People who leave home early want a hot egg sandwich without a stove, a pan and several dishes to wash. They need a breakfast sandwich maker: a small electric countertop cooker, heated from above and below, that makes one round sandwich at a time.

Bread, cheese and ham warm while a raw egg cooks apart from them. The egg must then come down onto the fillings without being touched, and the finished sandwich must come free easily. Raw egg must not run out. Whatever surrounds the food comes off for washing and goes back only the right way up. Spills must stay out of the wiring. There is nothing to set; the cooker shows when it is live and when it is hot.

It is a low-priced product for US kitchens, used daily and kept in a cupboard, at 500,000 a year.

| Need | Target or limit |
|---|---|
| Supply | 120 V, earthed NEMA 5-15 outlet, at most 700 W |
| Ready to cook | within 10 minutes |
| Cooking faces, regulated | at most 200 °C |
| Bread | 90 mm across |
| Food height | 25 mm below the egg; 20 mm for egg and top bread |
| Size shut, without cord | 190 wide × 250 deep × 160 mm high |
| Mass with cord | at most 1.6 kg |
| Lid | rests open unaided, at 95° or more |
| Grips where held | at most 75 °C |
| Effort to release the egg | at most 15 N |
| Strength, handles that lift | 50 N down; lid 30 N against its open limit |
| Strength, egg release | 50 N along its motion, 15 N across it |
| Stability, shut | stands with 25 N down on the lid's handle |
| Cord pull | 150 N, none of it reaching the connections |
| Safety standard | UL 1026 |

## Design

**What one sandwich asks for**

Bread 90 mm across needs a bore of about 100 mm. The food forms two layers, so I stack two rings between two hot plates: a lower ring 28 mm high for bread and fillings, and an upper one 23 mm high for egg and top bread. A 2.5 mm plate between them carries the egg.

The worst loads are 50 N on a ring handle, 30 N on the open lid, and the egg release pushed hard against its stops.

**Letting the egg down**

| Option | Result |
|---|---|
| Trapdoor in two halves | each half hangs about 54 mm down; the lower ring is 28 mm high |
| Plate drawn straight out | about 105 mm of travel, on long guides that collect egg, or loose and hot in the hand |
| Plate swung about an upright pivot | one rivet; the ring's wall wipes the egg off |

The plate swings. Its pivot lies 62 mm left of centre, and 116° moves the disc 2 × 62 × sin 58° = 105 mm. Its edge then lies 51 mm from the stack's centre, outside the upper bore's 50.8 mm radius. The lower ring's mouth is 103 mm wide against 101.6 mm above it, so the falling egg meets no ledge. A wave washer under the rivet's head holds the plate where it is left.

**One axis at the height of the egg plate**

An axis level with the bottom plate would allow short base struts. But the upper ring's rear edge would then be 24 mm ahead of the axis and 30 mm above it, so it would scrape backwards more than it rises. I put the axis 1.25 mm below the upper ring's foot, where the ring lifts almost squarely. Struts cast on both plates reach it.

The lid's 7.9 mm pivots run in seats 8.2 × 8.8 mm, so the lid settles flat on the rim by its weight. No latch holds it, and swelling egg can lift it. Heels on the struts stop it at 108°, well past its balance, so it needs no spring.

**Rings that leave only when the lid is up**

A sprung latch would add pieces and could be left undone. Instead, the ring pin's ends lie in upright forks on the bottom plate and in channels in the lid's struts. Shut, the channels lie across the forks and lock the pin in. Fully open, both point up and the rings lift out. The pin's ends are 5.45 and 3.95 mm thick; the thick one cannot enter the 4.3 mm fork, so the rings go back one way only.

**Heat into the food**

Roughly 0.6 kg of aluminium must warm by 155 K: 0.6 × 900 × 155 = 84 kJ, or 140 s at 600 W before losses. Two 300 W heaters therefore leave time in hand and draw 5 A. Each is staked into a channel cast behind its plate.

Iron plates would hold more heat, but they spread it less evenly, and the two 3 mm slabs alone would weigh 0.76 kg instead of 0.29 kg and break the mass limit.

Each plate has a 180 °C snap-disc thermostat and a 240 °C fuse. The base's fuse feeds both circuits. The red lamp is fed through that fuse and stays lit while the cooker is plugged in; the green one lies across the base's thermostat and lights when it opens.

**Heat and spills kept away from hands and wires**

Polypropylene shells would soften beside the plates and steel ones would pass the heat on, so the shells are heat-resistant phenolic. Steel shields stand 1 mm clear of the heaters. The handles are hollow, and the egg plate's tang touches its grip mainly on a boss and a rib.

Only 9 mm lies between the lower handle's grip and the level of the bottom plate, whose edge is 65.5 mm from the stack's centre. With its finger guard at 55.5 mm, like the upper handle's, fingers could meet the hot plate. The lower handle's guard therefore stands at 66 mm, ahead of the plate, and its grip ends at 90 mm. The upper handle ends at 84 mm, since the paddle only just clears it as it swings.

The bottom plate's edge hangs down as a skirt outside the shell's wall. The wall rises 1.4 mm above the skirt's lower edge, into a groove behind it, so spills drip outside.

**Pieces and how they are made**

At 500,000 a year, dies and moulds pay for themselves.

| Pieces | Material | Process and what it asks |
|---|---|---|
| Heating plates | A380 aluminium | die-cast, drilled, tapped, nonstick-coated, staked; drafted struts and bosses, slides for the lid's channels |
| Rings | A380 aluminium | die-cast, rims faced, drilled, coated; tapered bores |
| Egg plate | 5052-H32 aluminium | progressive die, tumbled, coated; one thickness |
| Shells, lamp panel, lid handle | phenolic | compression-moulded, painted; even walls, draft |
| Ring handles, paddle, clamp bars | phenolic | compression-moulded; flat partings |
| Heat shields | galvanised steel | pierced and blanked |
| Fuse clips | 301 spring steel | progressive die |
| Ring pin, lid pivots, egg pivot | 304 stainless | cold-headed; plain shoulders |
| Lenses | tinted polycarbonate | injection-moulded; flange and tapered body |

Bought: heaters, thermostats, fuses, neon lamps, cord with plug, lid cable with spring guard, grommets, terminals, feet, clips, washers and screws.

**Order of assembly**

1. Fit feet, grommets, lamp panel and cord to the base shell, and clamp the cables.
2. Fit heater, thermostat, fuse, shield and earth terminal to each plate.
3. Wire the bottom plate while it stands open beside its shell, then screw the two together.
4. Fit handles and egg plate to the rings, press the ring pin home and drop the rings into the forks.
5. Build and wire the lid, slide its channels over the pin, then insert and clip the pivots.
6. Test earth, insulation, power and lamps.

**Check against the brief**

| Target | Verdict |
|---|---|
| Supply | met: 600 W, earthed plug |
| Ready in 10 min | to be tested |
| Faces at most 200 °C | to be tested; thermostats open at 180 °C |
| Bread 90 mm | met: narrowest bore 100 mm |
| Food height | met: 28 and 23 mm |
| Size | met: 161 × 220 × 137 mm; the lid cable's loop makes it 164 mm wide |
| Mass | to be weighed; the budget is 1.42 kg |
| Lid open | met: stops at 108°, past its balance |
| Grips at most 75 °C | missed on the paddle when left idle: estimated 70–82 °C under the thumb; 62–73 °C while cooking; ring and lid handles to be tested; the tang must become a riveted stainless strip, which conducts about a ninth as well; the joint's strength has to be worked out and the grip's heat measured |
| Release effort | to be tested; a few newtons expected |
| Ring handle, 50 N | not yet shown hot: 50 × 26 / 11.1 mm³ = 117 MPa at the lower ring's tab holes, against about 160 cold; the holes' notch effect, the hot strength and the hold of the handle's screws have to be worked out; the shut cooker is expected to tip sooner, near 38 N on this handle |
| Lid, 30 N | to be tested: 30 × 172 / 13 = 400 N over two heels |
| Release, 50 N along | not yet shown hot: 50 × 139 / 10.7 = 650 N on the open stop, 96 MPa at its root, against about 160 cold; its unrounded corner and the casting's loss of strength at cooking heat must still be reckoned in |
| Release, 15 N across | to be tested hot: 15 × 139 / 16.6 mm³ = 126 MPa in the plate's ear, against about 190 when cold |
| 25 N on the lid's handle | to be tested; tipping expected near 30 N |
| Cord pull, UL 1026 | to be tested |
| Egg does not run out | to be tested; flat rims are the only seal, and the front could open about 0.25 mm with every tolerance at its limit; if egg passes there, these tolerances must be tightened |
| Spills kept out of the wiring | to be tested; the wall's 1.4 mm overlap and the seams round the lamp panel decide it |
| Sandwich comes free | to be tested; both bores widen downward by 2° a side |
| Daily use, low price | the lid cable's flexing and the coats' wear to be tested; the cost to be worked out |

**Trade-offs and dangers**

- With lid and rings all raised, a backward push of under 2 N at the lid's handle tips so light a cooker. About 5 N down on the swung-out paddle does the same. The feet must stand further out, at the rear and front left; how far, and whether the base needs ballast too, has to be worked out within the 30 mm of depth and 0.18 kg left.
- The paddle's grip is hotter beside its finger guard, about 95 °C in use, so it is taken by its end. Thumbs slip, so the new tang must cool this spot too: its joint has to lie between ring and guard, where only 3 mm is free, so the paddle must move outward and the release loads be recalculated.
- The lower ring's longer handle costs some stability and some view. It is pressed 26 mm ahead of the front feet, the upper one 20 mm, so the shut cooker tips near 50 × 20 / 26 = 38 N instead of 50 N. The front feet must therefore move forward too. It also hides the lamps from steeper than 64° above level: eyes 600 mm higher than the lamps must be at least 290 mm in front of them.
- The lid cable loops outside, left of the hinge.

**Open points**

Not yet in the model below, and both needed before release:

- wider-set feet
- the stainless tang, with the paddle further out

design.py (build123d, millimetres) builds the pieces and their assembly, and ends with product, the parts list, where each made piece names the folder of its shop programs. Its other words: bodies: what moves as one, the first standing still; joins: how the copies of a body hold; joints: a tree, each at 0 in the pose drawn; after: joints that move first; holds_by: the pair that keeps a setting, or hand, or load; stops: copies that meet at the end of a range; cables: drawn only; order: each copy with the way it comes from, and how far; show: about six seconds of the product at work; comes_out: pulls right out; yearly: how many are made in a year; spec: the ratings, loads, sizes and flows of such a product; turn: leaves its place by turning. Part 1 of 2:

FILE: design.py
"""Breakfast sandwich maker, 120 V 600 W: two hinged rings and a swing-out egg plate between two heated plates."""

from functools import cache
from math import cos, radians, sin, tan

from build123d import *


DRAFT, CORE_DRAFT, CAST_DRAFT, BOSS_DRAFT = 1, 2, 1.2, 3  # mouldings; bores and hollows; outside of castings; cast bosses
WALL, SEAM, PLAY, KNURL = 2.5, 0.4, 0.1, 0.1

# The stack, from the floor up
FOOT_H, BASE_H, LOWER_H, EGG_T, UPPER_H = 3, 44, 28, 2.5, 23
RING_R, BORE_R, LOWER_R, LOWER_BORE_R = 54, 50, 54.5, 51.5  # bores at the top: the lower ring's mouth is wider than the egg above it
FACE_Z = FOOT_H + BASE_H
UPPER_Z = FACE_Z + LOWER_H + EGG_T
LID_Z = UPPER_Z + UPPER_H
LID_POSE, RING_POSE, OPEN = 59, 16, 108  # degrees from shut; open, the lower ring leans 9 past its balance

# Hinge: it floats, so that the stack lies shut on its rims by its weight
HINGE_Y, HINGE_Z = 78, FACE_Z + LOWER_H + EGG_T / 2
BOTTOM_AXIS, TOP_AXIS, LOWER_AXIS, UPPER_AXIS = FACE_Z - HINGE_Z, HINGE_Z - LID_Z, HINGE_Z - FACE_Z, HINGE_Z - UPPER_Z
LOWER_STRUT, UPPER_STRUT, FORK = (28.9, 6, 7), (21.6, 7.5, 8), (15.7, 4.6, 6.5)  # x, thickness at the root, half width at the axis
STRUT_FLARE, HEEL_FROM, HEEL_TO = 2, 12.5, 14  # the lid's heels begin, and the base's end, this far behind the axis
LOWER_ARM_X, UPPER_ARM_X, ARM_T, KNUCKLE_R = 7, 11.5, 4.6, 5.5
PIVOT_D, PIVOT_SEAT, PIVOT_TIP, SEAT_D, SEAT_FLOOR = 8, 31.5, 21.5, 8.2, 20.8
E_CLIP_X, E_CLIP_D, E_CLIP_T, E_GROOVE_W = 25.3, 7, 0.9, 0.95  # DIN 6799 7
PIN_D, PIN_THIN, PIN_L, PIN_SHOULDER, PIN_KNURL, PIN_PLAY = 5.5, 4, 42.4, 9, 4, 0.05
PIN_ENDS = {1: PIN_D, -1: PIN_THIN}  # on the right and on the left
EYE_PLAY, FORK_PLAY, FORK_H, FLOAT, CHANNEL_SLOPE = 0.3, 0.3, 7, 0.8, OPEN - 90
EYE_Z = UPPER_AXIS - 0.15  # the upper ring's eyes lie low, since the coats on rims and egg plate raise it

# Plates and shells: z runs from the cooking face into the housing
BASE, LID = (67, 44, 126), (71, 39, 96)  # radius; half width and end of the tail
PLATE_T, PLATE_INSET, AIR_GAP, LIP_HALF, LIP_H = 3, 3, 1, 34, 2.5
LID_RIM, LID_RIM_H, BASE_RIM, BASE_RIM_H, RIM_EDGE, BODY_INSET = 2, 4.5, 4.7, 3.5, 0.8, 3
DRIP_INSET, DRIP_T, DRIP_Z = 1.5, 1.6, 4  # the skirt round the bottom plate
GROOVE_W, GROOVE_Z, DAM_INSET, DAM_Z = 4, 2, 3.7, 2.6  # behind it the base's wall rises into a groove
BASE_TAPER, BASE_EDGE, LID_TAPER, LID_EDGE = 7.5, 7, 4, 5
DOME, BAND = (33, 340), (36, 400)  # crown height and radius
LID_SCREWS = [(0, -58.5), (-20, 62), (20, 62)]  # the rear two
SINK_D, SINK_DEPTH = 6.5, 0.1  # ISO 7050 2.9: its cone runs out at 6.3, so the head lies below the face

# Behind the plates
HEATER_R, HEATER_D, HEATER_GAP, HEATER_BEND, HEATER_END = 38, 6.5, 35, 8, 13
SHIELD_Z, SHIELD_T, SHIELD_R, SHIELD_BORE, SHIELD_GAP = PLATE_T + HEATER_D + 1, 0.5, 44, 20, 42
SHIELD_SCREWS = [(26.5 * cos(radians(a)), 26.5 * sin(radians(a))) for a in (30, 150, 270)]
POSTS, POST_FLOOR = [(50 * cos(radians(a)), 50 * sin(radians(a))) for a in (45, 135, 225, 315)], 2
STAT_Y, STAT_PITCH, STAT_H, STAT_EAR, FUSE_Y, FUSE_D, FUSE_L, CLIP_Y, EARTH = -9, 24, 19, 4.7, 4, 5.2, 22, 16, (0, 53)
STAT_SCREWS, LOW_Z = [(s * STAT_PITCH / 2, STAT_Y) for s in (-1, 1)], PLATE_T + STAT_EAR
CLIP_W, CLIP_T, CLIP_TAIL, CLIP_LEG, CLIP_REACH = 10, 0.4, 4, 4, CLIP_Y - FUSE_Y + FUSE_D / 2
BOSS_D, M3, TAP_DRILL, M3_CLEAR, THREAD_DEPTH, DRILL_DEPTH, EAR_T, LOCK_T = 6.5, 3, 2.5, 3.4, 5.4, 6.6, 0.6, 0.4
TOP_BOSSES = [([*SHIELD_SCREWS, EARTH], SHIELD_Z), ([*STAT_SCREWS, (0, CLIP_Y)], LOW_Z)]
BOTTOM_BOSSES = [(TOP_BOSSES[0][0] + POSTS, SHIELD_Z), TOP_BOSSES[1]]
BAND_SCREWS, BAND_SEAT, PILOT_D, PILOT_DEPTH = [(0, -45), (0, 45)], 22.5, 2.5, 7.6
CORD_D, CORD_Z, GROMMET_D, CABLE_D, CABLE_Y, CABLE_Z = 6.5, 30, 10, 5, 73, 13
CLAMP_PITCH, CLAMP_T, CLAMP_BITE = 17, 3.5, 0.6
CLAMP_SCREWS = [(s * CLAMP_PITCH / 2, 0) for s in (-1, 1)]
CORD_CLAMP = Pos(0, BASE[2] - 22, CORD_Z - CORD_D / 2)
BASE_CLAMP, LID_CLAMP = (Pos(x, CABLE_Y, z - CABLE_D / 2) * Rot(0, 0, 90) for x, z in ((22, CORD_Z), (-10, CABLE_Z + 1.5)))
FRONT_FEET, SIDE_FEET, REAR_FEET = ([(-x, y), (x, y)] for x, y in ((16, -57), (45, -10), (31, 114)))
FEET, LEG_D, VENTS = FRONT_FEET + SIDE_FEET + REAR_FEET, 13, [(7 * k, 0) for k in range(-3, 4)]

# Lamp pod
POD_HALF, POD_Z, POD_TAPER, POD_CORNER, POD_R, POD_SLOPE, POD_EDGE = 31.5, 33.5, 7, 12, 71, 9, 4
LENS_X, LENS_Z, LENS_D, LENS_L, LENS_DOME, RECESS_W, RECESS_DEPTH = 16, 20, 10.5, 9.5, 1.8, 13, 0.6
LENSES, FACET_PITCH = [(-LENS_X, LENS_Z), (LENS_X, LENS_Z)], 1.8
WEB_Y, LENS_FLANGE, LAMP_D, LAMP_L = -61, 1.2, 5, 10

# Lid handle
HOOD_HALF, HOOD_NOSE, HOOD_FLARE, HOOD_R, HOOD_LIP, HOOD_CORNER, SKIRT_Z = 31, 29, 37, 94, 19, 10, 0.5
RIBS, RIB_PITCH, RIB_T, HOOD_SLOT = 10, 5.4, 1.8, (37, 5, -81)  # slot: length, width, y
BAND_HALF, BAND_END = 22, 83  # at the rear

# Ring handles and paddle, each in two halves
GRIP_HALF, GRIP_R, GRIP_T, GUARD, GUARD_H, GRIP_SLOT, GRIP_LINES = 26, 84, 5, (55.5, 60), 10, (63.5, 69.5, 17), ((76, 77, 20.5), (80, 81.5, 22))
LONG_GRIP = 90, 66, (74, 78, 17)  # the lower ring's handle: end, guard and slot; the guard stands ahead of the hot plate's edge
PADDLE_X, PADDLE_L, PADDLE_W, PADDLE_GUARD, PADDLE_RIBS, PADDLE_PITCH = 57, 29, 18, (5, 21, 8), 5, 3  # guard: thickness, width, height
TABS, TAB_W, TAB_T, PEG_HOLE, GRIP_SEAT = [(-19.5, -57), (19.5, -57)], 9, 3, 5, 3
JOGGLE, TANG_W, TANG_HOLE, TANG_END = 4 * EGG_T, 10, 13.5, PADDLE_X + 19
PADDLE_AIR_X, TANG_BOSS_D, TANG_RIB, THUMB_X = 4.5, 7, (7, 2), 20  # from the paddle's root; rib: end, width

# Egg plate pivot
LUG_X, LUG_T, LUG_Z, EAR_R, SWING = -62, 5.5, (UPPER_H - TAB_T) / 2, 7.5, 116
LUG = [(-49.5, -17), (-54.5, -9, 8), (-66, -8.5, 9), (-75, -2.2, 1), (-75, 7, 3), (-66, 14, 14), (-49.5, 17)]
TOOTH_X, TOOTH_Y, TOOTH = LUG_X - 10.7, RING_R + LUG_X * sin(radians(SWING)), (3.6, 8)  # the open plate's edge lies at TOOTH_Y
RIVET_D, RIVET_HEAD, RIVET_TOP, TENON_D = 5, (11, 3.2), LUG_Z + 0.75, 3.5
STOP_AT, SHELF_AT, STOP_W, STOP_R, SPACER_H = 30, 200, 7, 58.5, EGG_T - 0.2  # closed stop with spacer, and the open plate's shelf


# ---- Features

def slope(degrees):
    return tan(radians(degrees))


def figure(*corners):
    """A sketch through these corners; a third number rounds the corner."""
    with BuildSketch() as s:
        Polygon(*[c[:2] for c in corners], align=None)
        for x, y, r in (c for c in corners if len(c) > 2):
            fillet(s.vertices().sort_by_distance((x, y, 0))[0], r)
    return s.sketch


def symmetric(*corners):
    return figure(*corners, *[(-x, *rest) for x, *rest in corners[::-1]])


def pads(places, w, h, r=0):
    with BuildSketch() as s:
        with Locations(*places):
            RectangleRounded(w, h, r) if r else Rectangle(w, h)
    return s.sketch


def oblong(length, width, y):
    with BuildSketch() as s:
        with Locations((0, y)):
            SlotOverall(length, width)
    return s.sketch


def sector(r0, r1, half, corner=0):
    """The front of a ring, between parallel sides."""
    with BuildSketch() as s:
        Circle(r1)
        Circle(r0, mode=Mode.SUBTRACT)
        Rectangle(2 * half, r1 + 1, align=(Align.CENTER, Align.MAX), mode=Mode.INTERSECT)
        if corner:
            fillet(s.vertices().filter_by(lambda v: Vector(v).length > GUARD[1]), corner)
    return s.sketch


def drafted(sketch, z0, z1, angle=DRAFT):
    """The sketch at z0, extruded up or down to z1 and narrowing on the way."""
    start = Plane((0, 0, z0), z_dir=(0, 0, z1 - z0))
    with BuildPart() as p:
        for face in (Pos(0, 0, z0) * sketch).faces():
            with BuildPart() as one:
                extrude(face, abs(z1 - z0), dir=start.z_dir)
                if angle:
                    draft(one.faces().filter_by(Plane.XY, reverse=True), start, angle)
    return p.part


def forward(sketch, y0, y1, angle=0):
    """The same, for a sketch in x and z, from y0 to y1."""
    return Rot(90, 0, 0) * drafted(sketch, -y0, -y1, angle)


def across(sketch, half):
    """A sketch in y and z, extruded to both sides."""
    return Plane.YZ * drafted(sketch, -half, half, 0)


def turned(*corners):
    """Corners (r, z), revolved about z."""
    with BuildPart() as p:
        revolve((Plane.XZ * figure(*corners)).faces(), Axis.Z)
    return p.part


def posts(places, d, z0, z1, angle=DRAFT):
    """Round bosses or holes, d across at z1 and wider toward z0."""
    with BuildPart() as p:
        with Locations(*places):
            add(turned((0, z0), (d / 2 + abs(z1 - z0) * slope(angle), z0), (d / 2, z1), (0, z1)))
    return p.part


def dome(crown, radius):
    with BuildPart() as p:
        with Locations((0, 0, crown - radius)):
            Sphere(radius, rotation=(0, 90, 0))
    return p.part


def outline(plan, inset=0):
    """Plan of a housing or plate: a circle with a tail for the hinge."""
    r, half, end = (size - inset for size in plan)
    with BuildSketch() as s:
        Circle(r)
        Rectangle(2 * half, end, align=(Align.CENTER, Align.MIN))
        fillet(s.vertices().group_by(Axis.Y)[-2], 8 + inset)
        fillet(s.vertices().group_by(Axis.Y)[-1], 16 - inset)
    return s.sketch


def hinge_hole(d, z, x0=-35, x1=35):
    return Pos(0, HINGE_Y, z) * Rot(0, 90, 0) * posts([(0, 0)], d, x0, x1, 0)


def roots(part, z):
    """The edges round all that stands on a plate's face."""
    face = part.faces().filter_by(Plane.XY).filter_by_position(Axis.Z, z - 0.01, z + 0.01).sort_by(SortBy.AREA)[-1]
    return [edge for wire in face.inner_wires() for edge in wire.edges()]


# ---- Heating plates

def heater_ribs(staked):
    """Two ribs with the heater's channel between them. Staked, their lips close over the tube."""
    r, top = HEATER_D / 2, PLATE_T + HEATER_D - 1
    half, lean = r + WALL, 1.15
    lip = [(half - 0.3, top - lean), (half - 0.3 - lean, top)] if staked else [(half - 0.3, top)]
    with BuildPart() as p:
        with BuildSketch(Plane.XZ):
            with Locations((HEATER_R, 0)):
                add(symmetric((half + 1, 2), (half + 1, PLATE_T), (half, PLATE_T, 0.8), *lip))
            with Locations((HEATER_R, PLATE_T + r)):
                Circle(r, mode=Mode.SUBTRACT)
                if not staked:
                    add(symmetric((r, 0), (r + 0.2, r)), mode=Mode.SUBTRACT)
        revolve(axis=Axis.Z)
        add(drafted(wedge(HEATER_GAP), top + 1, 1, BOSS_DRAFT), mode=Mode.SUBTRACT)
    return p.part


def heating_plate(slab, bosses, machined, staked):
    """The cooking face. Behind it are screw bosses and two ribs that place the fuse."""
    with BuildPart() as p:
        add(slab)
        fillet(p.edges().group_by(Axis.Z)[0], 0.8)
        add([posts(places, BOSS_D, PLATE_T, z, BOSS_DRAFT) for places, z in bosses])
        fillet(roots(p.part, PLATE_T), 0.6)
        add([heater_ribs(staked), drafted(pads([(s * (FUSE_L / 2 + 1.2), FUSE_Y) for s in (-1, 1)], 2, FUSE_D), PLATE_T, PLATE_T + 1.4, 8)])
        if machined:
            with Locations(*[(x, y, z) for places, z in bosses for x, y in places]):
                hole = (0, 0), (M3 / 2, 0), (M3 / 2, -THREAD_DEPTH), (TAP_DRILL / 2, -THREAD_DEPTH), (TAP_DRILL / 2, 0.45 - DRILL_DEPTH), (0, -DRILL_DEPTH)
                add(turned(*hole), mode=Mode.SUBTRACT)
    return p.part


def wedge(angle):
    """The gap at the rear, where the heater's ends rise."""
    return figure((0, 0), (60 * slope(angle), 60), (-60 * slope(angle), 60))


def struts(size, axis_z):  # the hinge's two posts on a plate
    x, thick, r = size
    touch_y, touch_z = r * cos(radians(STRUT_FLARE)), axis_z - r * sin(radians(STRUT_FLARE))
    with BuildPart() as p:
        add(Pos(0, HINGE_Y) * across(symmetric((touch_y, touch_z), (touch_y - touch_z * slope(STRUT_FLARE), 0)), 35))
        add(hinge_hole(2 * r, axis_z))
        add(drafted(pads([(-x, HINGE_Y), (x, HINGE_Y)], thick, 40), 0, axis_z - r - 1, CAST_DRAFT), mode=Mode.INTERSECT)
    return p.part


def strut_hollows(size):
    """Cored from behind, where the struts are thickest."""
    x, thick, r = size
    return drafted(pads([(-x, HINGE_Y), (x, HINGE_Y)], thick - 3.5, r + 4, 1), PLATE_T, 3 - 1.5 * thick, BOSS_DRAFT)


def fork(side):
    """An upright slot that holds one end of the ring pin fore and aft. It lies across the lid's channel,
    so the pin can leave only when the fully open lid brings the two in line."""
    x, thick, r = FORK
    half, deep, top, lean = (PIN_ENDS[side] + FORK_PLAY) / 2, (PIN_ENDS[side] + FLOAT) / 2, BOTTOM_AXIS - FORK_H, slope(STRUT_FLARE)
    prong = (r - top * lean, 0), (r, top, 1.5), (half + FORK_H * lean, top, 1.5), (half - deep * lean, BOTTOM_AXIS + deep, half - 0.3)
    with BuildPart() as p:
        add(Pos(0, HINGE_Y) * across(symmetric(*prong), 35))
        add(drafted(pads([(-side * x, HINGE_Y)], thick, 40), 0, top - 1, CAST_DRAFT), mode=Mode.INTERSECT)  # the plate lies face up
    return p.part


def skirt_room():
    """All that lies within the bottom plate's skirt, with the groove for the base's wall."""
    inset = DRIP_INSET + DRIP_T
    with BuildPart() as p:
        add(drafted(outline(BASE, inset), DRIP_Z, GROOVE_Z, 5))
        add(drafted(outline(BASE, inset + GROOVE_W), GROOVE_Z, PLATE_T, 30), mode=Mode.SUBTRACT)
        fillet(p.edges().group_by(Axis.Z)[0], 0.5)
    return p.part


def make_bottom_plate(machined=True, staked=True):
    x, thick, _ = LOWER_STRUT
    lean, edge = radians(OPEN + STRUT_FLARE - 90), BASE[0] - DRIP_INSET - 1.5
    slab = drafted(outline(BASE, DRIP_INSET), DRIP_Z, 0, CORE_DRAFT) - skirt_room()  # spills drip off its skirt, outside the housing
    with BuildPart() as p:
        add([heating_plate(slab, BOTTOM_BOSSES, machined, staked), struts(LOWER_STRUT, BOTTOM_AXIS), fork(-1), fork(1)])
        with BuildPart():  # heels that stop the open lid
            add(drafted(pads([(s * x, HINGE_Y + HEEL_TO / 2) for s in (-1, 1)], thick, HEEL_TO), 0, BOTTOM_AXIS, CAST_DRAFT))
            split(bisect_by=Plane((0, HINGE_Y, BOTTOM_AXIS), z_dir=(0, -sin(lean), cos(lean))).offset(UPPER_STRUT[2]))
        fillet(roots(p.part, 0), 0.8)
        add(strut_hollows(LOWER_STRUT), mode=Mode.SUBTRACT)
        add(drafted(sector(edge - WALL, edge, LIP_HALF), 0, -LIP_H, 8))  # a drip lip above the lamps
        if machined:
            add([hinge_hole(PIVOT_D, BOTTOM_AXIS, s * x - thick, s * x + thick) for s in (-1, 1)], mode=Mode.SUBTRACT)
    return p.part


def channel(side):
    """A slot for one end of the ring pin, and outside it an upright oblong seat for a lid pivot.
    Shut, the slot lies across the base's fork, which locks the rings in; with the lid open both point up."""
    inside, reach = UPPER_STRUT[0] - UPPER_STRUT[1] / 2, PIVOT_SEAT + 1
    width = PIN_ENDS[side] + FLOAT + 2 * (reach - inside) * slope(CORE_DRAFT)
    seat = SEAT_D + 2 * (reach - SEAT_FLOOR) * slope(CORE_DRAFT)
    with BuildPart() as p:
        add(drafted(Rot(0, 0, 90 + side * CHANNEL_SLOPE) * Pos(-6, 0) * oblong(12 + width, width, 0), reach, inside - 1, CORE_DRAFT))
        add(drafted(oblong(seat + FLOAT - 0.2, seat, 0), reach, SEAT_FLOOR, CORE_DRAFT))
    return Pos(0, HINGE_Y, TOP_AXIS) * Rot(0, 90 * side, 0) * p.part


def make_top_plate(machined=True, staked=True):
    x, _, r = UPPER_STRUT
    back = HINGE_Y + (r - TOP_AXIS * sin(radians(STRUT_FLARE))) / cos(radians(STRUT_FLARE))
    slab = drafted(outline(LID, PLATE_INSET), PLATE_T, 0, CORE_DRAFT)
    with BuildPart() as p:
        add([heating_plate(slab, TOP_BOSSES, machined, staked), struts(UPPER_STRUT, TOP_AXIS)])
        add(drafted(pads([(s * (x + 5.5), back - 2) for s in (-1, 1)], 9, 4), 0, TOP_AXIS + HEEL_FROM, STRUT_FLARE))  # heels
        fillet(roots(p.part, 0), 0.8)
        add([strut_hollows(UPPER_STRUT), channel(-1), channel(1)], mode=Mode.SUBTRACT)
        with Locations(*LID_SCREWS):
            add(turned((0, 0), (SINK_D / 2, 0), (1.6, SINK_D / 2 - 1.6), (1.5, PLATE_T), (0, PLATE_T)), mode=Mode.SUBTRACT)
    return p.part


def make_heat_shield():  # it stands between heater and shell
    with BuildPart() as p:
        with BuildSketch() as s:
            Circle(SHIELD_R)
            Circle(SHIELD_BORE, mode=Mode.SUBTRACT)
            add(wedge(SHIELD_GAP), mode=Mode.SUBTRACT)
            fillet(s.vertices().filter_by(lambda v: v.Y > 1), 2)
            with Locations(*SHIELD_SCREWS):
                Circle(M3_CLEAR / 2, mode=Mode.SUBTRACT)
        extrude(amount=SHIELD_T)
    return p.part


def make_fuse_clip():  # drawn free; the fuse, which stands higher than its boss, bends it
    y, r, t = -CLIP_REACH, FUSE_D / 2, CLIP_T
    with BuildPart() as p:
        add(across(figure((CLIP_TAIL, 0), (CLIP_TAIL, t), (y - t, t, r + t), (y - t, -CLIP_LEG), (y, -CLIP_LEG), (y, 0, r)), CLIP_W / 2))
        Hole(M3_CLEAR / 2)
    return p.part


# ---- Shells

def rim(plan, z, height):
    """The bead round a plate."""
    with BuildPart() as p:
        add(drafted(outline(plan), z, z + height, CORE_DRAFT))
        fillet(p.edges().group_by(Axis.Z)[-1], 1.8)
        fillet(p.edges().group_by(Axis.Z)[0], RIM_EDGE)
    return p.part


def plate_room():
    return drafted(outline(LID, PLATE_INSET - AIR_GAP), LID_RIM - 1, PLATE_T + AIR_GAP, BOSS_DRAFT)


def cable_exit(plan, taper, top, z, side):
    """The middle of the tail's wall, on one side or (0) at its end, with z pointing out."""
    back = BODY_INSET + WALL / 2 + (z - top) * slope(taper)
    if side:
        return Pos(side * (plan[1] - back), CABLE_Y, z) * Rot(0, side * (90 - taper), 0)
    return Pos(0, plan[2] - back, z) * Rot(taper - 90, 0, 0)


CORD_EXIT, BASE_EXIT = (cable_exit(BASE, BASE_TAPER, DAM_Z, CORD_Z, side) for side in (0, 1))
LID_EXIT = cable_exit(LID, LID_TAPER, PLATE_T, CABLE_Z, -1)


def cable_hole(place, outward, reach=4):
    return Plane(place.position, z_dir=outward) * posts([(0, 0)], GROMMET_D, -WALL, reach, 0)


def anchorage(clamp, d, floor):
    """Two bosses for a clamp bar, and between them the saddle against which it squeezes a cable."""
    depth = floor - clamp.position.Z
    with BuildPart() as p:
        add([posts(CLAMP_SCREWS, 7, depth, 0), drafted(pads([(0, 0)], CLAMP_PITCH, 3), depth, d - CLAMP_BITE)])
        add(posts(CLAMP_SCREWS, PILOT_D, 0, PILOT_DEPTH, 0.5), mode=Mode.SUBTRACT)
    return clamp * p.part


@cache
def bowl(wall=0):
    """The base's body, or the room that lies this far inside it."""
    with BuildPart() as p:
        add(drafted(outline(BASE, BODY_INSET + wall), DAM_Z, BASE_H - wall, BASE_TAPER))
        fillet(p.edges().group_by(Axis.Z)[-1], BASE_EDGE - wall)
        add(posts(REAR_FEET, LEG_D - 2 * wall, DAM_Z, BASE_H - wall))  # legs at the rear corners carry the open lid
    return p.part

def pod(inset):
    """The lamp pod's shield shape, seen from the front."""
    top, depth = POD_HALF - inset + BASE_RIM * slope(POD_TAPER), POD_Z - inset
    return symmetric((top, 0), (top - depth * slope(POD_TAPER), depth, POD_CORNER - inset))


def pod_r(z):
    return POD_R + (z - BASE_RIM) * slope(POD_SLOPE)


def behind_pod(depth=0):
    """All that lies this far behind the pod's sloping face."""
    return turned((0, BASE_RIM), (POD_R - depth, BASE_RIM, POD_EDGE), (pod_r(BASE_H) - depth, BASE_H), (0, BASE_H))


def floor_openings():
    """Screw wells and vents."""
    with BuildPart() as p:
        add([posts(POSTS, 6.4, BASE_H + 1, SHIELD_Z + POST_FLOOR), posts(POSTS, M3_CLEAR, SHIELD_Z + POST_FLOOR, SHIELD_Z, 0)])
        add(drafted(pads(VENTS, 2.5, 36, 1), BASE_H, BASE_H - WALL, BOSS_DRAFT))
    return p.part

def make_base_shell():
    floor, web_h = BASE_H - WALL, POD_Z - LENS_Z
    with BuildPart() as p:
        add(bowl())
        split(bisect_by=Plane.XY.offset(BASE_RIM))
        add([rim(BASE, BASE_RIM, BASE_RIM_H), drafted(outline(BASE, DAM_INSET), BASE_RIM, DAM_Z, BOSS_DRAFT)])
        with BuildPart():  # the pod's frame
            add(forward(pod(0), -50, -90))
            add(behind_pod(), mode=Mode.INTERSECT)
        add(posts(FRONT_FEET, LEG_D, POD_Z - 2 * WALL, BASE_H))  # legs under the pod carry the handles' load
        add([bowl(WALL), forward(pod(WALL), -45, -90)], mode=Mode.SUBTRACT)
        with BuildPart():  # a web that takes the panel's screw and shuts lenses and lamps in
            add(drafted(pads([(0, WEB_Y + WALL / 2)], 2 * POD_HALF, WALL + 2 * web_h * slope(0.5)), POD_Z, LENS_Z - 6, 0.5))
            add(forward(pod(WALL / 2), -50, -90), mode=Mode.INTERSECT)
            add(forward(pads([(x, LENS_Z - 5) for x in (-LENS_X, 0, LENS_X)], M3_CLEAR, 10 + M3_CLEAR, 1.6), -50, -90), mode=Mode.SUBTRACT)
        add([posts(POSTS, 10.4, floor + 1, SHIELD_Z), anchorage(CORD_CLAMP, CORD_D, floor), anchorage(BASE_CLAMP, CABLE_D, floor)])
        add([floor_openings(), cable_hole(CORD_EXIT, (0, 1, 0)), cable_hole(BASE_EXIT, (1, 0, 0))], mode=Mode.SUBTRACT)
    return p.part


def make_cord_clamp():
    with BuildPart() as p:
        add(drafted(pads([(0, 0)], CLAMP_PITCH + 7.5, 7.5, 3.5), 0, -CLAMP_T, CORE_DRAFT))
        add(drafted(pads([(0, 0)], 8, 2), 0, CLAMP_BITE, 15))
        with Locations(*CLAMP_SCREWS):
            Hole(3.2 / 2)
    return p.part


def panel_room():
    """All that lies behind the lamp panel."""
    edge, far = BASE[0] - BODY_INSET - WALL, POD_Z + 20
    return turned((0, -20), (edge, -20), (edge, BASE_RIM + 2), (pod_r(BASE_RIM + WALL) - WALL, BASE_RIM + 2.3, 1.5), (pod_r(far) - WALL, far), (0, far))


def panel_holes():
    with BuildPart() as p:
        add([posts(LENSES, LENS_D - 0.1, 55, 80, 0.5), posts([(0, LENS_Z)], PILOT_D, 55, PILOT_DEPTH - WEB_Y, 0.5)])
    return Rot(90, 0, 0) * p.part


def make_lamp_panel():
    dam = BASE[0] - DAM_INSET  # it carries the base's wall on across the pod, under the plate
    with BuildPart() as p:
        add(turned((60, DAM_Z - 0.1), (dam, DAM_Z), (dam, BASE_RIM), (POD_R, BASE_RIM + 0.3, POD_EDGE), (pod_r(POD_Z), POD_Z), (60, POD_Z)))
        add(forward(pod(WALL + SEAM / 2), -53, -80, DRAFT), mode=Mode.INTERSECT)
        add(panel_room(), mode=Mode.SUBTRACT)
        with BuildPart():  # sleeves for the lenses and a screw boss
            add([Rot(90, 0, 0) * posts(LENSES, LENS_D + 3.5, 80, LENS_FLANGE - WEB_Y), Rot(90, 0, 0) * posts([(0, LENS_Z)], BOSS_D, 80, -WEB_Y)])
            add(behind_pod(WALL / 2), mode=Mode.INTERSECT)
        with BuildPart():  # bezel
            add(forward(oblong(2 * LENS_X + RECESS_W + 3, RECESS_W + 3, LENS_Z), -68, -80, CORE_DRAFT))
            add(behind_pod(-RECESS_DEPTH), mode=Mode.INTERSECT)
            add(behind_pod(WALL / 2), mode=Mode.SUBTRACT)
        with BuildPart(mode=Mode.SUBTRACT):  # the recess within it
            add(forward(oblong(2 * LENS_X + RECESS_W + 0.4, RECESS_W + 0.4, LENS_Z), -80, -66, DRAFT))
            add(behind_pod(RECESS_DEPTH), mode=Mode.SUBTRACT)
        add(panel_holes(), mode=Mode.SUBTRACT)
    return p.part


def make_lens():
    r, room = LENS_D / 2 - PLAY, LAMP_D / 2 + PLAY
    ball, lean = (r ** 2 + LENS_DOME ** 2) / (2 * LENS_DOME), LENS_L * slope(0.6)
    with BuildPart() as p:
        with BuildSketch(Plane.XZ):
            with BuildLine():
                Polyline((r, LENS_L), (r + lean, 0), (r + 1.4, 0), (r + 1.4, -LENS_FLANGE), (0, -LENS_FLANGE), (0, LENS_L + LENS_DOME))
                RadiusArc((0, LENS_L + LENS_DOME), (r, LENS_L), ball)
            make_face()
        revolve(axis=Axis.Z)
        add(posts([(0, 0)], 2 * room, -LENS_FLANGE, LAMP_L - LENS_FLANGE + PLAY, 0.6), mode=Mode.SUBTRACT)
        with BuildPart(mode=Mode.SUBTRACT):  # diamond pattern that spreads the light
            with PolarLocations(0, 2, 45, 180):
                add(drafted(pads([(FACET_PITCH * (k - 1.5), 0) for k in range(4)], 0.5, 12), LENS_L, LENS_L + 3, 0))
            add(dome(LENS_L + LENS_DOME - 0.2, ball), mode=Mode.SUBTRACT)
            add(posts([(0, 0)], 2 * r - 1.6, 0, 20, 0), mode=Mode.INTERSECT)
    return p.part


@cache
def lid_body(wall=0):
    """The lid's body, or the room that lies this far inside it."""
    with BuildPart() as p:
        add(drafted(outline(LID, BODY_INSET + wall), PLATE_T, DOME[0] + 1, LID_TAPER))
        add(dome(DOME[0] - wall, DOME[1] - wall), mode=Mode.INTERSECT)
        fillet(p.faces().filter_by(GeomType.SPHERE).edges(), LID_EDGE - wall)
    return p.part


def band_wells():
    """The band's bosses stand in these."""
    with BuildPart() as p:
        add([posts(BAND_SCREWS, BOSS_D + SEAM, DOME[0], BAND_SEAT), posts(BAND_SCREWS, 3.2, BAND_SEAT, BAND_SEAT - WALL, 0)])
    return p.part


def make_lid_shell():
    with BuildPart() as p:
        add(rim(LID, LID_RIM, LID_RIM_H))
        add(drafted(pads([(0, -LID[0])], 2 * (HOOD_FLARE + SEAM), 50), LID_RIM - 1, 10), mode=Mode.SUBTRACT)  # notch for the handle
        add(lid_body())
        add([plate_room(), lid_body(WALL)], mode=Mode.SUBTRACT)
        with BuildPart():  # screw bosses, the front one tied to the wall
            add([posts(LID_SCREWS, 7.5, DOME[0], PLATE_T), posts(BAND_SCREWS, 11, DOME[0], BAND_SEAT - WALL), anchorage(LID_CLAMP, CABLE_D, DOME[0])])
            add(drafted(pads([(0, LID_SCREWS[0][1] - 4)], 3, 8), DOME[0], 5))
            add(lid_body(WALL / 2), mode=Mode.INTERSECT)
        add([posts(LID_SCREWS, PILOT_D - 0.1, PLATE_T, 14.5, 0.5), band_wells(), cable_hole(LID_EXIT, (-1, 0, 0))], mode=Mode.SUBTRACT)
    return p.part


def hood(wall=0):
    """The lid handle with its band as a block, or the room that lies this far inside it."""
    half, flare, front = HOOD_HALF - wall, HOOD_FLARE - wall, HOOD_R - wall
    with BuildPart() as p:
        with BuildSketch(mode=Mode.PRIVATE) as plan:
            Circle(front)
            add(symmetric((HOOD_NOSE - wall, -100), (half + 0.5, -50, 100), (BAND_HALF - wall, BAND_END, 8)), mode=Mode.INTERSECT)
            fillet(plan.vertices().filter_by(lambda v: v.Y < -80), HOOD_CORNER - wall)
        add(drafted(plan.sketch, 0, BAND[0] + 1, CORE_DRAFT))
        add(dome(BAND[0] - wall, BAND[1]), mode=Mode.INTERSECT)
        fillet(p.faces().filter_by(GeomType.SPHERE).edges(), 1 if wall else WALL)
        with BuildSketch(Plane.XZ.offset(53)):  # the cheeks flare into the rim
            with BuildLine():
                Polyline((half - 2, 17), (0, 17), (0, 0), (flare, 0), (flare - 0.1, 2))
                RadiusArc((flare - 0.1, 2), (half - 2, 17), 20)
            make_face()
            mirror(about=Plane.YZ)
        extrude(amount=30)
    return p.part


def hood_room():
    """The scoop for the fingers."""
    with BuildPart() as p:
        add(hood(WALL))
        split(bisect_by=Plane.XZ)
        add(turned((0, -1), (LID[0], -1), (LID[0] + 1, 28, 9), (LID[0] + 14, 30), (LID[0] + 14, 40), (0, 40)), mode=Mode.SUBTRACT)
    return p.part


def under_hood():
    """What the handle stands clear of: the space under its cheeks and lip, the lid's body, and the top plate."""
    cheek = turned((0, -20), (130, -20), (130, HOOD_LIP), (LID[0] + 4, HOOD_LIP, 15), (LID[0] + 1, SKIRT_Z), (0, SKIRT_Z))
    return [cheek, lid_body(), drafted(outline(LID, PLATE_INSET - AIR_GAP - 0.3), -1, PLATE_T + AIR_GAP, 12)]


def hood_slot():
    return drafted(oblong(*HOOD_SLOT), HOOD_LIP, BAND[0], CORE_DRAFT)


def make_lid_handle():
    length, width, y = HOOD_SLOT
    with BuildPart() as p:
        add(hood())
        add([hood_room(), *under_hood()], mode=Mode.SUBTRACT)
        with BuildPart():  # ribs, and a collar round the slot
            add(drafted(pads([((k - (RIBS - 1) / 2) * RIB_PITCH, -80) for k in range(RIBS)], RIB_T + 0.6, 30), 30, 0, 0.7))
            add(turned((LID[0] - 1, 2), (LID[0] + 2.5, 3.2, 1), (LID[0] + 5, 22.5, 9), (HOOD_R - 2, 22), (HOOD_R - 2, 32), (LID[0] - 1, 32)), mode=Mode.INTERSECT)
            add(drafted(oblong(length + 3.5, width + 3.5, y), 30, HOOD_LIP + 2.5, CORE_DRAFT))
            add(hood(WALL / 2), mode=Mode.INTERSECT)
        add(posts(BAND_SCREWS, BOSS_D, DOME[0] - 1.5, BAND_SEAT))
        add([hood_slot(), posts(BAND_SCREWS, PILOT_D, BAND_SEAT, BAND_SEAT + PILOT_DEPTH, 0.5)], mode=Mode.SUBTRACT)
    return p.part


# ---- Rings

def parting(height):
    return (height - TAB_T) / 2


def arm_slabs(x, height):
    with BuildPart() as p:
        add([drafted(pads([(-x, HINGE_Y - 6), (x, HINGE_Y - 6)], ARM_T, 40), parting(height), z, CAST_DRAFT) for z in (-20, 45)])
    return p.part


def ring(outer, height, arm_x, axis_z):
    """A ring before its bore, with two hinge arms and two tabs for its handle."""
    z, lean, root, r = parting(height), slope(CAST_DRAFT), outer - 3, KNUCKLE_R - 0.6
    with BuildPart() as p:
        add([across(figure((root, z - 6), (HINGE_Y + 1, axis_z - r), (HINGE_Y + 1, axis_z + r), (root, z + 9)), 20), hinge_hole(2 * KNUCKLE_R, axis_z)])
        add(arm_slabs(arm_x, height), mode=Mode.INTERSECT)
        add(drafted(pads([(x, y + 5) for x, y in TABS], TAB_W, TAB_W + 10, TAB_W / 2 - 0.1), z, z + TAB_T, CAST_DRAFT))
        add(posts(TABS, PEG_HOLE, z + TAB_T, z, BOSS_DRAFT), mode=Mode.SUBTRACT)
        add(turned((0, 0), (outer - z * lean, 0), (outer, z), (outer - (height - z) * lean, height), (0, height)))
    return p.part


def bore(r, height):
    return posts([(0, 0)], 2 * r, 0, height, CORE_DRAFT)


def stop_pad(r0, r1, width, z0, z1, at=STOP_AT):
    return Rot(0, 0, at) * drafted(pads([((r0 + r1) / 2, 0)], r1 - r0, width, 1), z0, z1, CAST_DRAFT)


def shelves(top):
    """Level with the lower ring's rim: while the egg plate is out, the spacer stands on one and the plate lies on the other."""
    return [stop_pad(RING_R - 2, STOP_R, STOP_W, parting(LOWER_H), top, at) for at in (STOP_AT, SHELF_AT)]


def make_lower_ring(machined=True):
    with BuildPart() as p:
        add([ring(LOWER_R, LOWER_H, LOWER_ARM_X, LOWER_AXIS), *shelves(LOWER_H)])
        add(bore(LOWER_BORE_R, LOWER_H), mode=Mode.SUBTRACT)
        if machined:
            add(hinge_hole(PIN_THIN, LOWER_AXIS), mode=Mode.SUBTRACT)
    return p.part


def rivet_hole(machined):
    return posts([(LUG_X, 0)], RIVET_D, LUG_Z, 0, 0) if machined else posts([(LUG_X, 0)], RIVET_D - 1.7, LUG_Z, 0, BOSS_DRAFT)


def make_upper_ring(machined=True):
    under = LUG_Z - LUG_T
    with BuildPart() as p:
        add(ring(RING_R, UPPER_H, UPPER_ARM_X, UPPER_AXIS))
        add(stop_pad(RING_R - 2, STOP_R, STOP_W, LUG_Z, 0))
        add(stop_pad(RING_R, STOP_R - 0.3, STOP_W - 0.6, 0, -SPACER_H))  # spacer, and the egg plate's closed stop
        add([drafted(figure(*LUG), LUG_Z, under, CORE_DRAFT), posts([(LUG_X, 0)], 2 * EAR_R - 1, under, 0, BOSS_DRAFT)])
        add(drafted(pads([(-RING_R - 1, 0)], 5, 7), under, 0.5, BOSS_DRAFT))  # ties the boss to the ring
        add(drafted(pads([(TOOTH_X, TOOTH_Y + TOOTH[1] / 2 - under * slope(CORE_DRAFT))], *TOOTH, 0.5), under, 0.2 - EGG_T, CORE_DRAFT))  # open stop
        add([bore(BORE_R, UPPER_H), rivet_hole(machined)], mode=Mode.SUBTRACT)
        if machined:
            add([hinge_hole(d + EYE_PLAY, EYE_Z, 0, side * PIN_L) for side, d in PIN_ENDS.items()], mode=Mode.SUBTRACT)
    return p.part


def make_ring_pin():  # knurled next to its shoulder, which is pressed home against the lower ring's arm
    thick, thin, knurl, end, start = (PIN_D - PIN_PLAY) / 2, (PIN_THIN - PIN_PLAY) / 2, (PIN_THIN + KNURL) / 2, PIN_L / 2, PIN_SHOULDER - PIN_KNURL
    return turned((0, -end), (thin, -end, 0.4), (thin, start - 0.3), (knurl, start), (knurl, PIN_SHOULDER), (thick, PIN_SHOULDER), (thick, end, 0.4), (0, end))


def make_lid_pivot(grooved=True):  # it slips in, and an E-clip inside the base's strut keeps it
    run, head, top = (PIVOT_D - PLAY) / 2, PIVOT_D / 2 + 1.5, PIVOT_SEAT + 2.4
    with BuildPart() as p:
        add(turned((0, PIVOT_TIP), (run, PIVOT_TIP, 0.6), (run, PIVOT_SEAT), (head, PIVOT_SEAT), (head, top, 1), (0, top)))
        if grooved:
            add(Pos(0, 0, E_CLIP_X) * washer(E_CLIP_D, 2 * head, E_GROOVE_W), mode=Mode.SUBTRACT)
    return p.part


# ---- Egg plate

def lobe():
    """It widens the ear, and lies along the lower ring's rim when the plate is out."""
    with BuildSketch() as s:
        add(figure((LUG_X - EAR_R, 0), (0, 0), (0, 29), (LUG_X - EAR_R, 29)))
        with Locations((LUG_X * (1 - cos(radians(SWING))), -LUG_X * sin(radians(SWING)))):
            Circle(LOWER_BORE_R, mode=Mode.SUBTRACT)
        fillet(s.vertices().group_by(Axis.X)[0].sort_by(Axis.Y)[-1], 4)
    return s.sketch


def egg_outline(length):
    """The disc with its ear, and a tang that reaches this far from the middle."""
    turn = radians(SWING - 90)
    x, y = -RING_R * cos(turn), RING_R * sin(turn)
    with BuildSketch() as s:
        Circle(RING_R)
        add([figure((-RING_R / cos(turn), 0), (x, -y), (0, 0)), lobe()])  # its straight edge meets the open stop
        with Locations((LUG_X, 0)):
            Circle(EAR_R)
        Rectangle(length, TANG_W, align=(Align.MIN, Align.CENTER))
        fillet(s.vertices().sort_by_distance((LUG_X + EAR_R, -EAR_R, 0))[0], 1.5)
        fillet(s.vertices().filter_by(lambda v: 0 < v.X < RING_R and abs(v.Y) < TANG_W), 0.8)
    return s.sketch


def make_egg_plate():
    x, t = PADDLE_X, EGG_T
    step = (x - 2 * t, 0), (x + t, 0, 2 * t), (x + t, JOGGLE, t), (TANG_END, JOGGLE), (TANG_END, JOGGLE + t), (x, JOGGLE + t, 2 * t), (x, t, t), (x - 2 * t, t)
    with BuildPart() as p:
        add(drafted(egg_outline(x - t), 0, t, 0))
        add(forward(figure(*step), TANG_W / 2, -TANG_W / 2))  # the tang steps up into the paddle
        with Locations((LUG_X, 0)):
            Hole((TENON_D + PLAY) / 2)
        with Locations((PADDLE_X + TANG_HOLE, 0)):
            Hole(PEG_HOLE / 2)
    return p.part


def rivet(*tail):
    """The egg plate's pivot, with its shoulder at z = 0 and a recess in its head."""
    r, head, top = (RIVET_D - PLAY) / 2, RIVET_HEAD[0] / 2, RIVET_TOP + RIVET_HEAD[1]
    return turned(*tail, (TENON_D / 2, 0), (r, 0), (r, RIVET_TOP), (head, RIVET_TOP), (head, top, 1), (2.1, top), (1.7, top - 1.5), (0, top - 1.5))


def make_egg_pivot():  # riveted under the plate
    return rivet((0, -EGG_T - 1.2), (TENON_D, -EGG_T - 1.2, 0.8), (TENON_D, -EGG_T), (TENON_D / 2, -EGG_T))


# ---- Handles: z = 0 is the seam between the halves

def pilots(places, pocket):
    return posts(places, 1.85, -pocket, 4, 0.5)


def fastened(half, places, pocket, top):
    """A top half has pegs that stand in the metal and take the screws, a bottom half the seats for their heads."""
    with BuildPart() as p:
        add(half)
        if top:
            add(posts(places, PEG_HOLE - 0.3, pocket, -pocket))
            add(pilots(places, pocket), mode=Mode.SUBTRACT)
        else:
            add([posts(places, 2.4, GRIP_SEAT, pocket, 0), posts(places, 4.5, GUARD_H + 1, GRIP_SEAT)], mode=Mode.SUBTRACT)
    return p.part


def handle_hollows(end, slot):
    """Pockets for the ring's tabs, and a hollow that keeps the handle cool."""
    return [drafted(pads([(x, y + 5) for x, y in TABS], TAB_W + 0.3, TAB_W + 10.3, TAB_W / 2), 0, TAB_T / 2),
            drafted(sector(slot[1] + WALL, end - WALL, GRIP_HALF - WALL, 2), 0, GRIP_T - WALL, CORE_DRAFT)]


@cache
def handle_half(end=GRIP_R, guard=GUARD[0], slot=GRIP_SLOT):
    r0, r1 = guard, guard + GUARD[1] - GUARD[0]
    with BuildPart() as p:
        add(drafted(sector(GUARD[0], end, GRIP_HALF, 4), 0, GRIP_T, CORE_DRAFT))
        fillet(p.edges().group_by(Axis.Z)[-1].filter_by(lambda e: (e @ 0.5).length > GUARD[1]), 2)
        with BuildPart():  # finger guard
            add(turned((r0, 0), (r0 + GUARD_H * slope(CORE_DRAFT), GUARD_H, 1), (r1, GUARD_H, 1), (r1 + 0.4, GRIP_T + 0.8), (r1 + 2, GRIP_T), (r1 + 2, 0)))
            add(forward(symmetric((GRIP_HALF, 0), (GRIP_HALF - (GUARD_H + 0.2) * slope(CORE_DRAFT), GUARD_H + 0.2, 3)), 0, -GRIP_R), mode=Mode.INTERSECT)
        add([drafted(sector(*slot, 1.5), GRIP_T + 1, 0, CORE_DRAFT), *handle_hollows(end, slot)], mode=Mode.SUBTRACT)
        fillet(roots(p.part, GRIP_T), 1)  # the slot's mouth
        add([drafted(sector(a + end - GRIP_R, b + end - GRIP_R, half), GRIP_T, GRIP_T + 0.4, 20) for a, b, half in GRIP_LINES])
    return p.part


def make_handle_top():
    return fastened(handle_half(), TABS, TAB_T / 2, top=True)


def make_handle_bottom():
    return fastened(handle_half(), TABS, TAB_T / 2, top=False)

def make_long_handle_top():
    return fastened(handle_half(*LONG_GRIP), TABS, TAB_T / 2, top=True)


def make_long_handle_bottom():
    return fastened(handle_half(*LONG_GRIP), TABS, TAB_T / 2, top=False)


def paddle_plan(start=0, inset=0):
    end, half, corner = PADDLE_L - inset, PADDLE_W / 2 - inset, 8 - inset
    return figure((start, -half), (end, -half, corner), (end, half, corner), (start, half))

def paddle_hollows(top):
    """Room for the tang and, below, for its step. The hot tang lies in air, on a boss and a rib, which keeps the grip cool."""
    steps = [(TANG_END - PADDLE_X, EGG_T / 2)] + ([] if top else [(2 * EGG_T, 1.6 * EGG_T), (EGG_T, GUARD_H)])
    with BuildPart() as air:
        add(drafted(paddle_plan(PADDLE_AIR_X, WALL), 0, GRIP_T - WALL, CORE_DRAFT))
        add([posts([(TANG_HOLE, 0)], TANG_BOSS_D, GRIP_T, 0), drafted(pads([(TANG_RIB[0] / 2, 0)], *TANG_RIB), GRIP_T, 0)], mode=Mode.SUBTRACT)
    return [air.part, *(drafted(pads([(x / 2 - 0.3, 0)], x + 1.4, TANG_W + SEAM), 0, z) for x, z in steps)]


def paddle_half(top):
    thick, width, high = PADDLE_GUARD
    with BuildPart() as p:
        add(drafted(paddle_plan(), 0, GRIP_T, CORE_DRAFT))
        fillet(p.edges().group_by(Axis.Z)[-1].filter_by(lambda e: (e @ 0.5).X > 1), 1.8)
        with BuildPart():  # finger guard
            add(forward(figure((0, 0), (7, 0), (7, GRIP_T - 1), (thick + 0.4, GRIP_T + 0.5), (thick, high, 1), (high * slope(CORE_DRAFT), high, 1)), width, -width))
            add(Rot(0, 0, -90) * drafted(symmetric((width / 2, -1), (width / 2, thick), (PADDLE_W / 2 - 1, 7.5)), 0, high + 1, CORE_DRAFT), mode=Mode.INTERSECT)
        for k in range(PADDLE_RIBS):
            y = (k - PADDLE_RIBS // 2) * PADDLE_PITCH
            length = 17.5 - y * y / 12
            add(drafted(pads([(7 + length / 2, y)], length, 1.9, 0.8), GRIP_T - 0.3, GRIP_T + 0.7, 10))
        add(paddle_hollows(top), mode=Mode.SUBTRACT)
    return fastened(p.part, [(TANG_HOLE, 0)], EGG_T / 2, top)


def make_paddle_top():
    return paddle_half(top=True)


def make_paddle_bottom():
    return paddle_half(top=False)


# ---- Bought parts

HEATER_TURN, HEATER_TIP = Rot(0, 0, 90 - HEATER_GAP), PLATE_T + HEATER_END + 6


def make_heater():  # a sheathed element, bent to a C, with upturned cold ends
    z = PLATE_T + HEATER_D / 2
    with BuildPart() as p:
        with BuildSketch(Plane.XZ, mode=Mode.PRIVATE) as tube:
            with Locations((HEATER_R, z)):
                Circle(HEATER_D / 2)
        revolve(tube.sketch.faces(), Axis((0, 0, z + HEATER_BEND), (1, 0, 0)), 90)
        revolve(tube.sketch.faces(), -Axis.Z, 180 - HEATER_GAP)
        add([posts([(HEATER_R, HEATER_BEND)], d, z + HEATER_BEND, top, 0) for d, top in ((HEATER_D, PLATE_T + HEATER_END), (5, HEATER_TIP - 4), (2.5, HEATER_TIP))])
    return HEATER_TURN * p.part + (HEATER_TURN * p.part).mirror(Plane.YZ)


def make_thermostat():  # KSD301: 16 mm face, holes at 24 mm, 4.8 mm tabs; its bracket is drawn as screwed down, 0.3 below its free height
    with BuildPart() as p:
        add([posts([(0, 0)], 16, 0, 12, 0), drafted(pads([(-5, 0), (5, 0)], 0.8, 4.8), 12, STAT_H, 0)])
        add(drafted(pads([(0, 0)], STAT_PITCH + 7, 7, 3), STAT_EAR, STAT_EAR + EAR_T, 0))
        with Locations((-STAT_PITCH / 2, 0), (STAT_PITCH / 2, 0)):
            Hole(3.2 / 2)
    return p.part


def make_earth_terminal():
    with BuildPart() as p:
        add([drafted(pads([(0, 2)], 6, 10, 2.9), 0, EAR_T, 0), Pos(0, 0, 1.6) * Rot(-90, 0, 0) * posts([(0, 0)], 3.2, 4.5, 11.5, 0)])
        Hole(3.2 / 2)
    return p.part


def make_grommet():
    z, hole = WALL / 2, GROMMET_D / 2
    half = [(CORD_D / 2, z + 1.5), (hole + 1.5, z + 1.5, 0.8), (hole + 1.5, z), (hole, z)]
    return turned(*half, *[(r, -z, *rest) for r, z, *rest in half[::-1]])


def make_plug():  # NEMA 5-15P: blades 6.35 x 1.5 at 12.7 centres, earth pin 4.75
    with BuildPart() as p:
        add([drafted(pads([(0, 3)], 25, 24, 6), 0, 22, 0), posts([(0, 0)], 9, 22, 38, 8)])
        add([drafted(pads([(-6.35, -1.5), (6.35, -1.5)], 1.5, 6.35), 0, -16, 0), posts([(0, 10.4)], 4.75, 0, -20, 0)])
    return p.part


def make_lid_screw():  # ISO 7050 2.9 x 13, with a cross recess
    with BuildPart() as p:
        add(turned((0, 0), (2.75, 0), (2.75, -0.4), (1.45, -1.7), (1.45, -10.7), (0.3, -13), (0, -13)))
        add([drafted(pads([(0, 0)], w, h), 0, -1.4, 8) for w, h in ((3.2, 0.8), (0.8, 3.2))], mode=Mode.SUBTRACT)
    return p.part


def make_e_clip():
    with BuildPart() as p:
        add(washer(E_CLIP_D, 2 * E_CLIP_D, E_CLIP_T))
        Box(E_CLIP_D, 0.85 * E_CLIP_D, 2 * E_CLIP_T, align=(Align.MIN, Align.CENTER, Align.CENTER), mode=Mode.SUBTRACT)
    return p.part


def pan_screw(d, length, head, height, point=0.4):
    shank = (0, -length), (d / 2 - point / 2, -length), (d / 2, point - length), (d / 2, 0)
    return turned(*shank, (head / 2, 0), (head / 2, height / 2), (head * 0.3, height), (0, height))


def washer(bore, outside, thick):
    return turned((bore / 2, 0), (outside / 2, 0), (outside / 2, thick), (bore / 2, thick))


# ---- Where the pieces stand

def raised(degrees):
    return axis * Rot(-degrees, 0, 0) * axis.inverse()


FLIP, axis = Rot(0, 180, 0), Pos(0, HINGE_Y, HINGE_Z)
base, lower = Pos(0, 0, FACE_Z) * FLIP, Pos(0, 0, FACE_Z)
lid, upper = raised(LID_POSE) * Pos(0, 0, LID_Z), raised(RING_POSE) * Pos(0, 0, UPPER_Z)
seams = [lower * Pos(0, 0, LOWER_H / 2), upper * Pos(0, 0, UPPER_H / 2)]
paddle = upper * Pos(PADDLE_X, 0, JOGGLE - EGG_T / 2)
red, green = (base * Pos(x, WEB_Y, z) * Rot(90, 0, 0) for x, z in LENSES)
clamps = [base * CORD_CLAMP, base * BASE_CLAMP, lid * LID_CLAMP]
plug = Pos(-12, 181, 9) * Rot(0, 0, 90) * Rot(90, 0, 0)

if __name__ == "__main__":
    shield, heater, terminal, grommet = make_heat_shield(), make_heater(), make_earth_terminal(), make_grommet()
    thermostat, fuse, clip = make_thermostat(), Rot(0, 90, 0) * posts([(0, 0)], FUSE_D, -FUSE_L / 2, FUSE_L / 2, 0), make_fuse_clip()
    lens, pivot, lid_screw = make_lens(), make_lid_pivot(), make_lid_screw()
    lamp, foot = turned((0, 0), (LAMP_D / 2, 0), (LAMP_D / 2, LAMP_L, 2), (0, LAMP_L)), turned((0, 0), (6, 0), (5.05, FOOT_H), (0, FOOT_H)).mirror(Plane.XY)
    clamp, e_clip = make_cord_clamp(), make_e_clip()
    m3x5, m3x6, lock = pan_screw(M3, 5, 5.6, 2.4), pan_screw(M3, 6, 5.6, 2.4), washer(3.2, 6, LOCK_T)
    st29, st22 = pan_screw(2.9, 9.5, 5.5, 2.4, 2.3), pan_screw(2.2, 6.5, 4.2, 1.8, 1.8)
    assembly = Compound(children=[
        base * make_base_shell(),  # Base shell-1
        base * make_bottom_plate(),  # Bottom plate-1
        base * make_lamp_panel(),  # Lamp panel-1
        green * Pos(0, 0, LENS_FLANGE) * lens,  # Green lens-1
        red * Pos(0, 0, LENS_FLANGE) * lens,  # Red lens-1
        green * lamp,  # Green lamp-1
        red * lamp,  # Red lamp-1
        *[base * Pos(x, y, BASE_H) * FLIP * foot for x, y in FEET],  # Foot
        *[at * clamp for at in clamps],  # Cord clamp
        *[at * grommet for at in (base * CORD_EXIT, base * BASE_EXIT, lid * LID_EXIT)],  # Grommet
        plug * make_plug(),  # Plug-1
        *[at * heater for at in (base, lid)],  # Heater
        *[at * Pos(0, 0, SHIELD_Z) * shield for at in (base, lid)],  # Heat shield
        *[at * Pos(*EARTH, SHIELD_Z) * terminal for at in (base, lid)],  # Earth terminal
        *[at * Pos(*EARTH, SHIELD_Z + EAR_T) * lock for at in (base, lid)],  # Toothed washer
        *[at * Pos(0, STAT_Y, PLATE_T) * thermostat for at in (base, lid)],  # Thermostat
        *[at * Pos(0, FUSE_Y, PLATE_T + FUSE_D / 2) * fuse for at in (base, lid)],  # Thermal fuse
        *[at * Pos(0, CLIP_Y, LOW_Z) * clip for at in (base, lid)],  # Fuse clip
        *[at * Pos(x, y, SHIELD_Z + SHIELD_T) * m3x5 for at in (base, lid) for x, y in SHIELD_SCREWS],  # Shield screw
        *[at * Pos(*EARTH, SHIELD_Z + EAR_T + LOCK_T) * m3x5 for at in (base, lid)],  # Earth screw
        *[at * Pos(x, y, LOW_Z + EAR_T) * m3x5 for at in (base, lid) for x, y in STAT_SCREWS],  # Thermostat screw
        *[at * Pos(0, CLIP_Y, LOW_Z + CLIP_T) * m3x5 for at in (base, lid)],  # Clip screw
        *[base * Pos(x, y, SHIELD_Z + POST_FLOOR) * m3x6 for x, y in POSTS],  # Base screw
        *[at * Pos(x, y, -CLAMP_T) * FLIP * st29 for at in clamps for x, y in CLAMP_SCREWS],  # Clamp screw
        base * Pos(0, WEB_Y + WALL, LENS_Z) * Rot(-90, 0, 0) * st29,  # Panel screw-1
        lid * make_top_plate(),  # Top plate-1
        lid * make_lid_shell(),  # Lid shell-1
        lid * make_lid_handle(),  # Lid handle-1
        *[lid * Pos(x, y, BAND_SEAT - WALL) * FLIP * st29 for x, y in BAND_SCREWS],  # Band screw
        *[lid * Pos(x, y, SINK_DEPTH) * FLIP * lid_screw for x, y in LID_SCREWS],  # Lid screw
        *[axis * Rot(0, 90 * s, 0) * pivot for s in (-1, 1)],  # Lid pivot
        *[axis * Rot(0, 90 * s, 90 - 90 * s) * Pos(0, 0, E_CLIP_X) * e_clip for s in (-1, 1)],  # Pivot clip
        lower * make_lower_ring(),  # Lower ring-1
        upper * make_upper_ring(),  # Upper ring-1
        axis * Rot(0, 90, 0) * make_ring_pin(),  # Ring pin-1
        seams[0] * make_long_handle_top(),  # Long handle top-1
        seams[0] * FLIP * make_long_handle_bottom(),  # Long handle bottom-1
        seams[1] * make_handle_top(),  # Handle top-1
        seams[1] * FLIP * make_handle_bottom(),  # Handle bottom-1
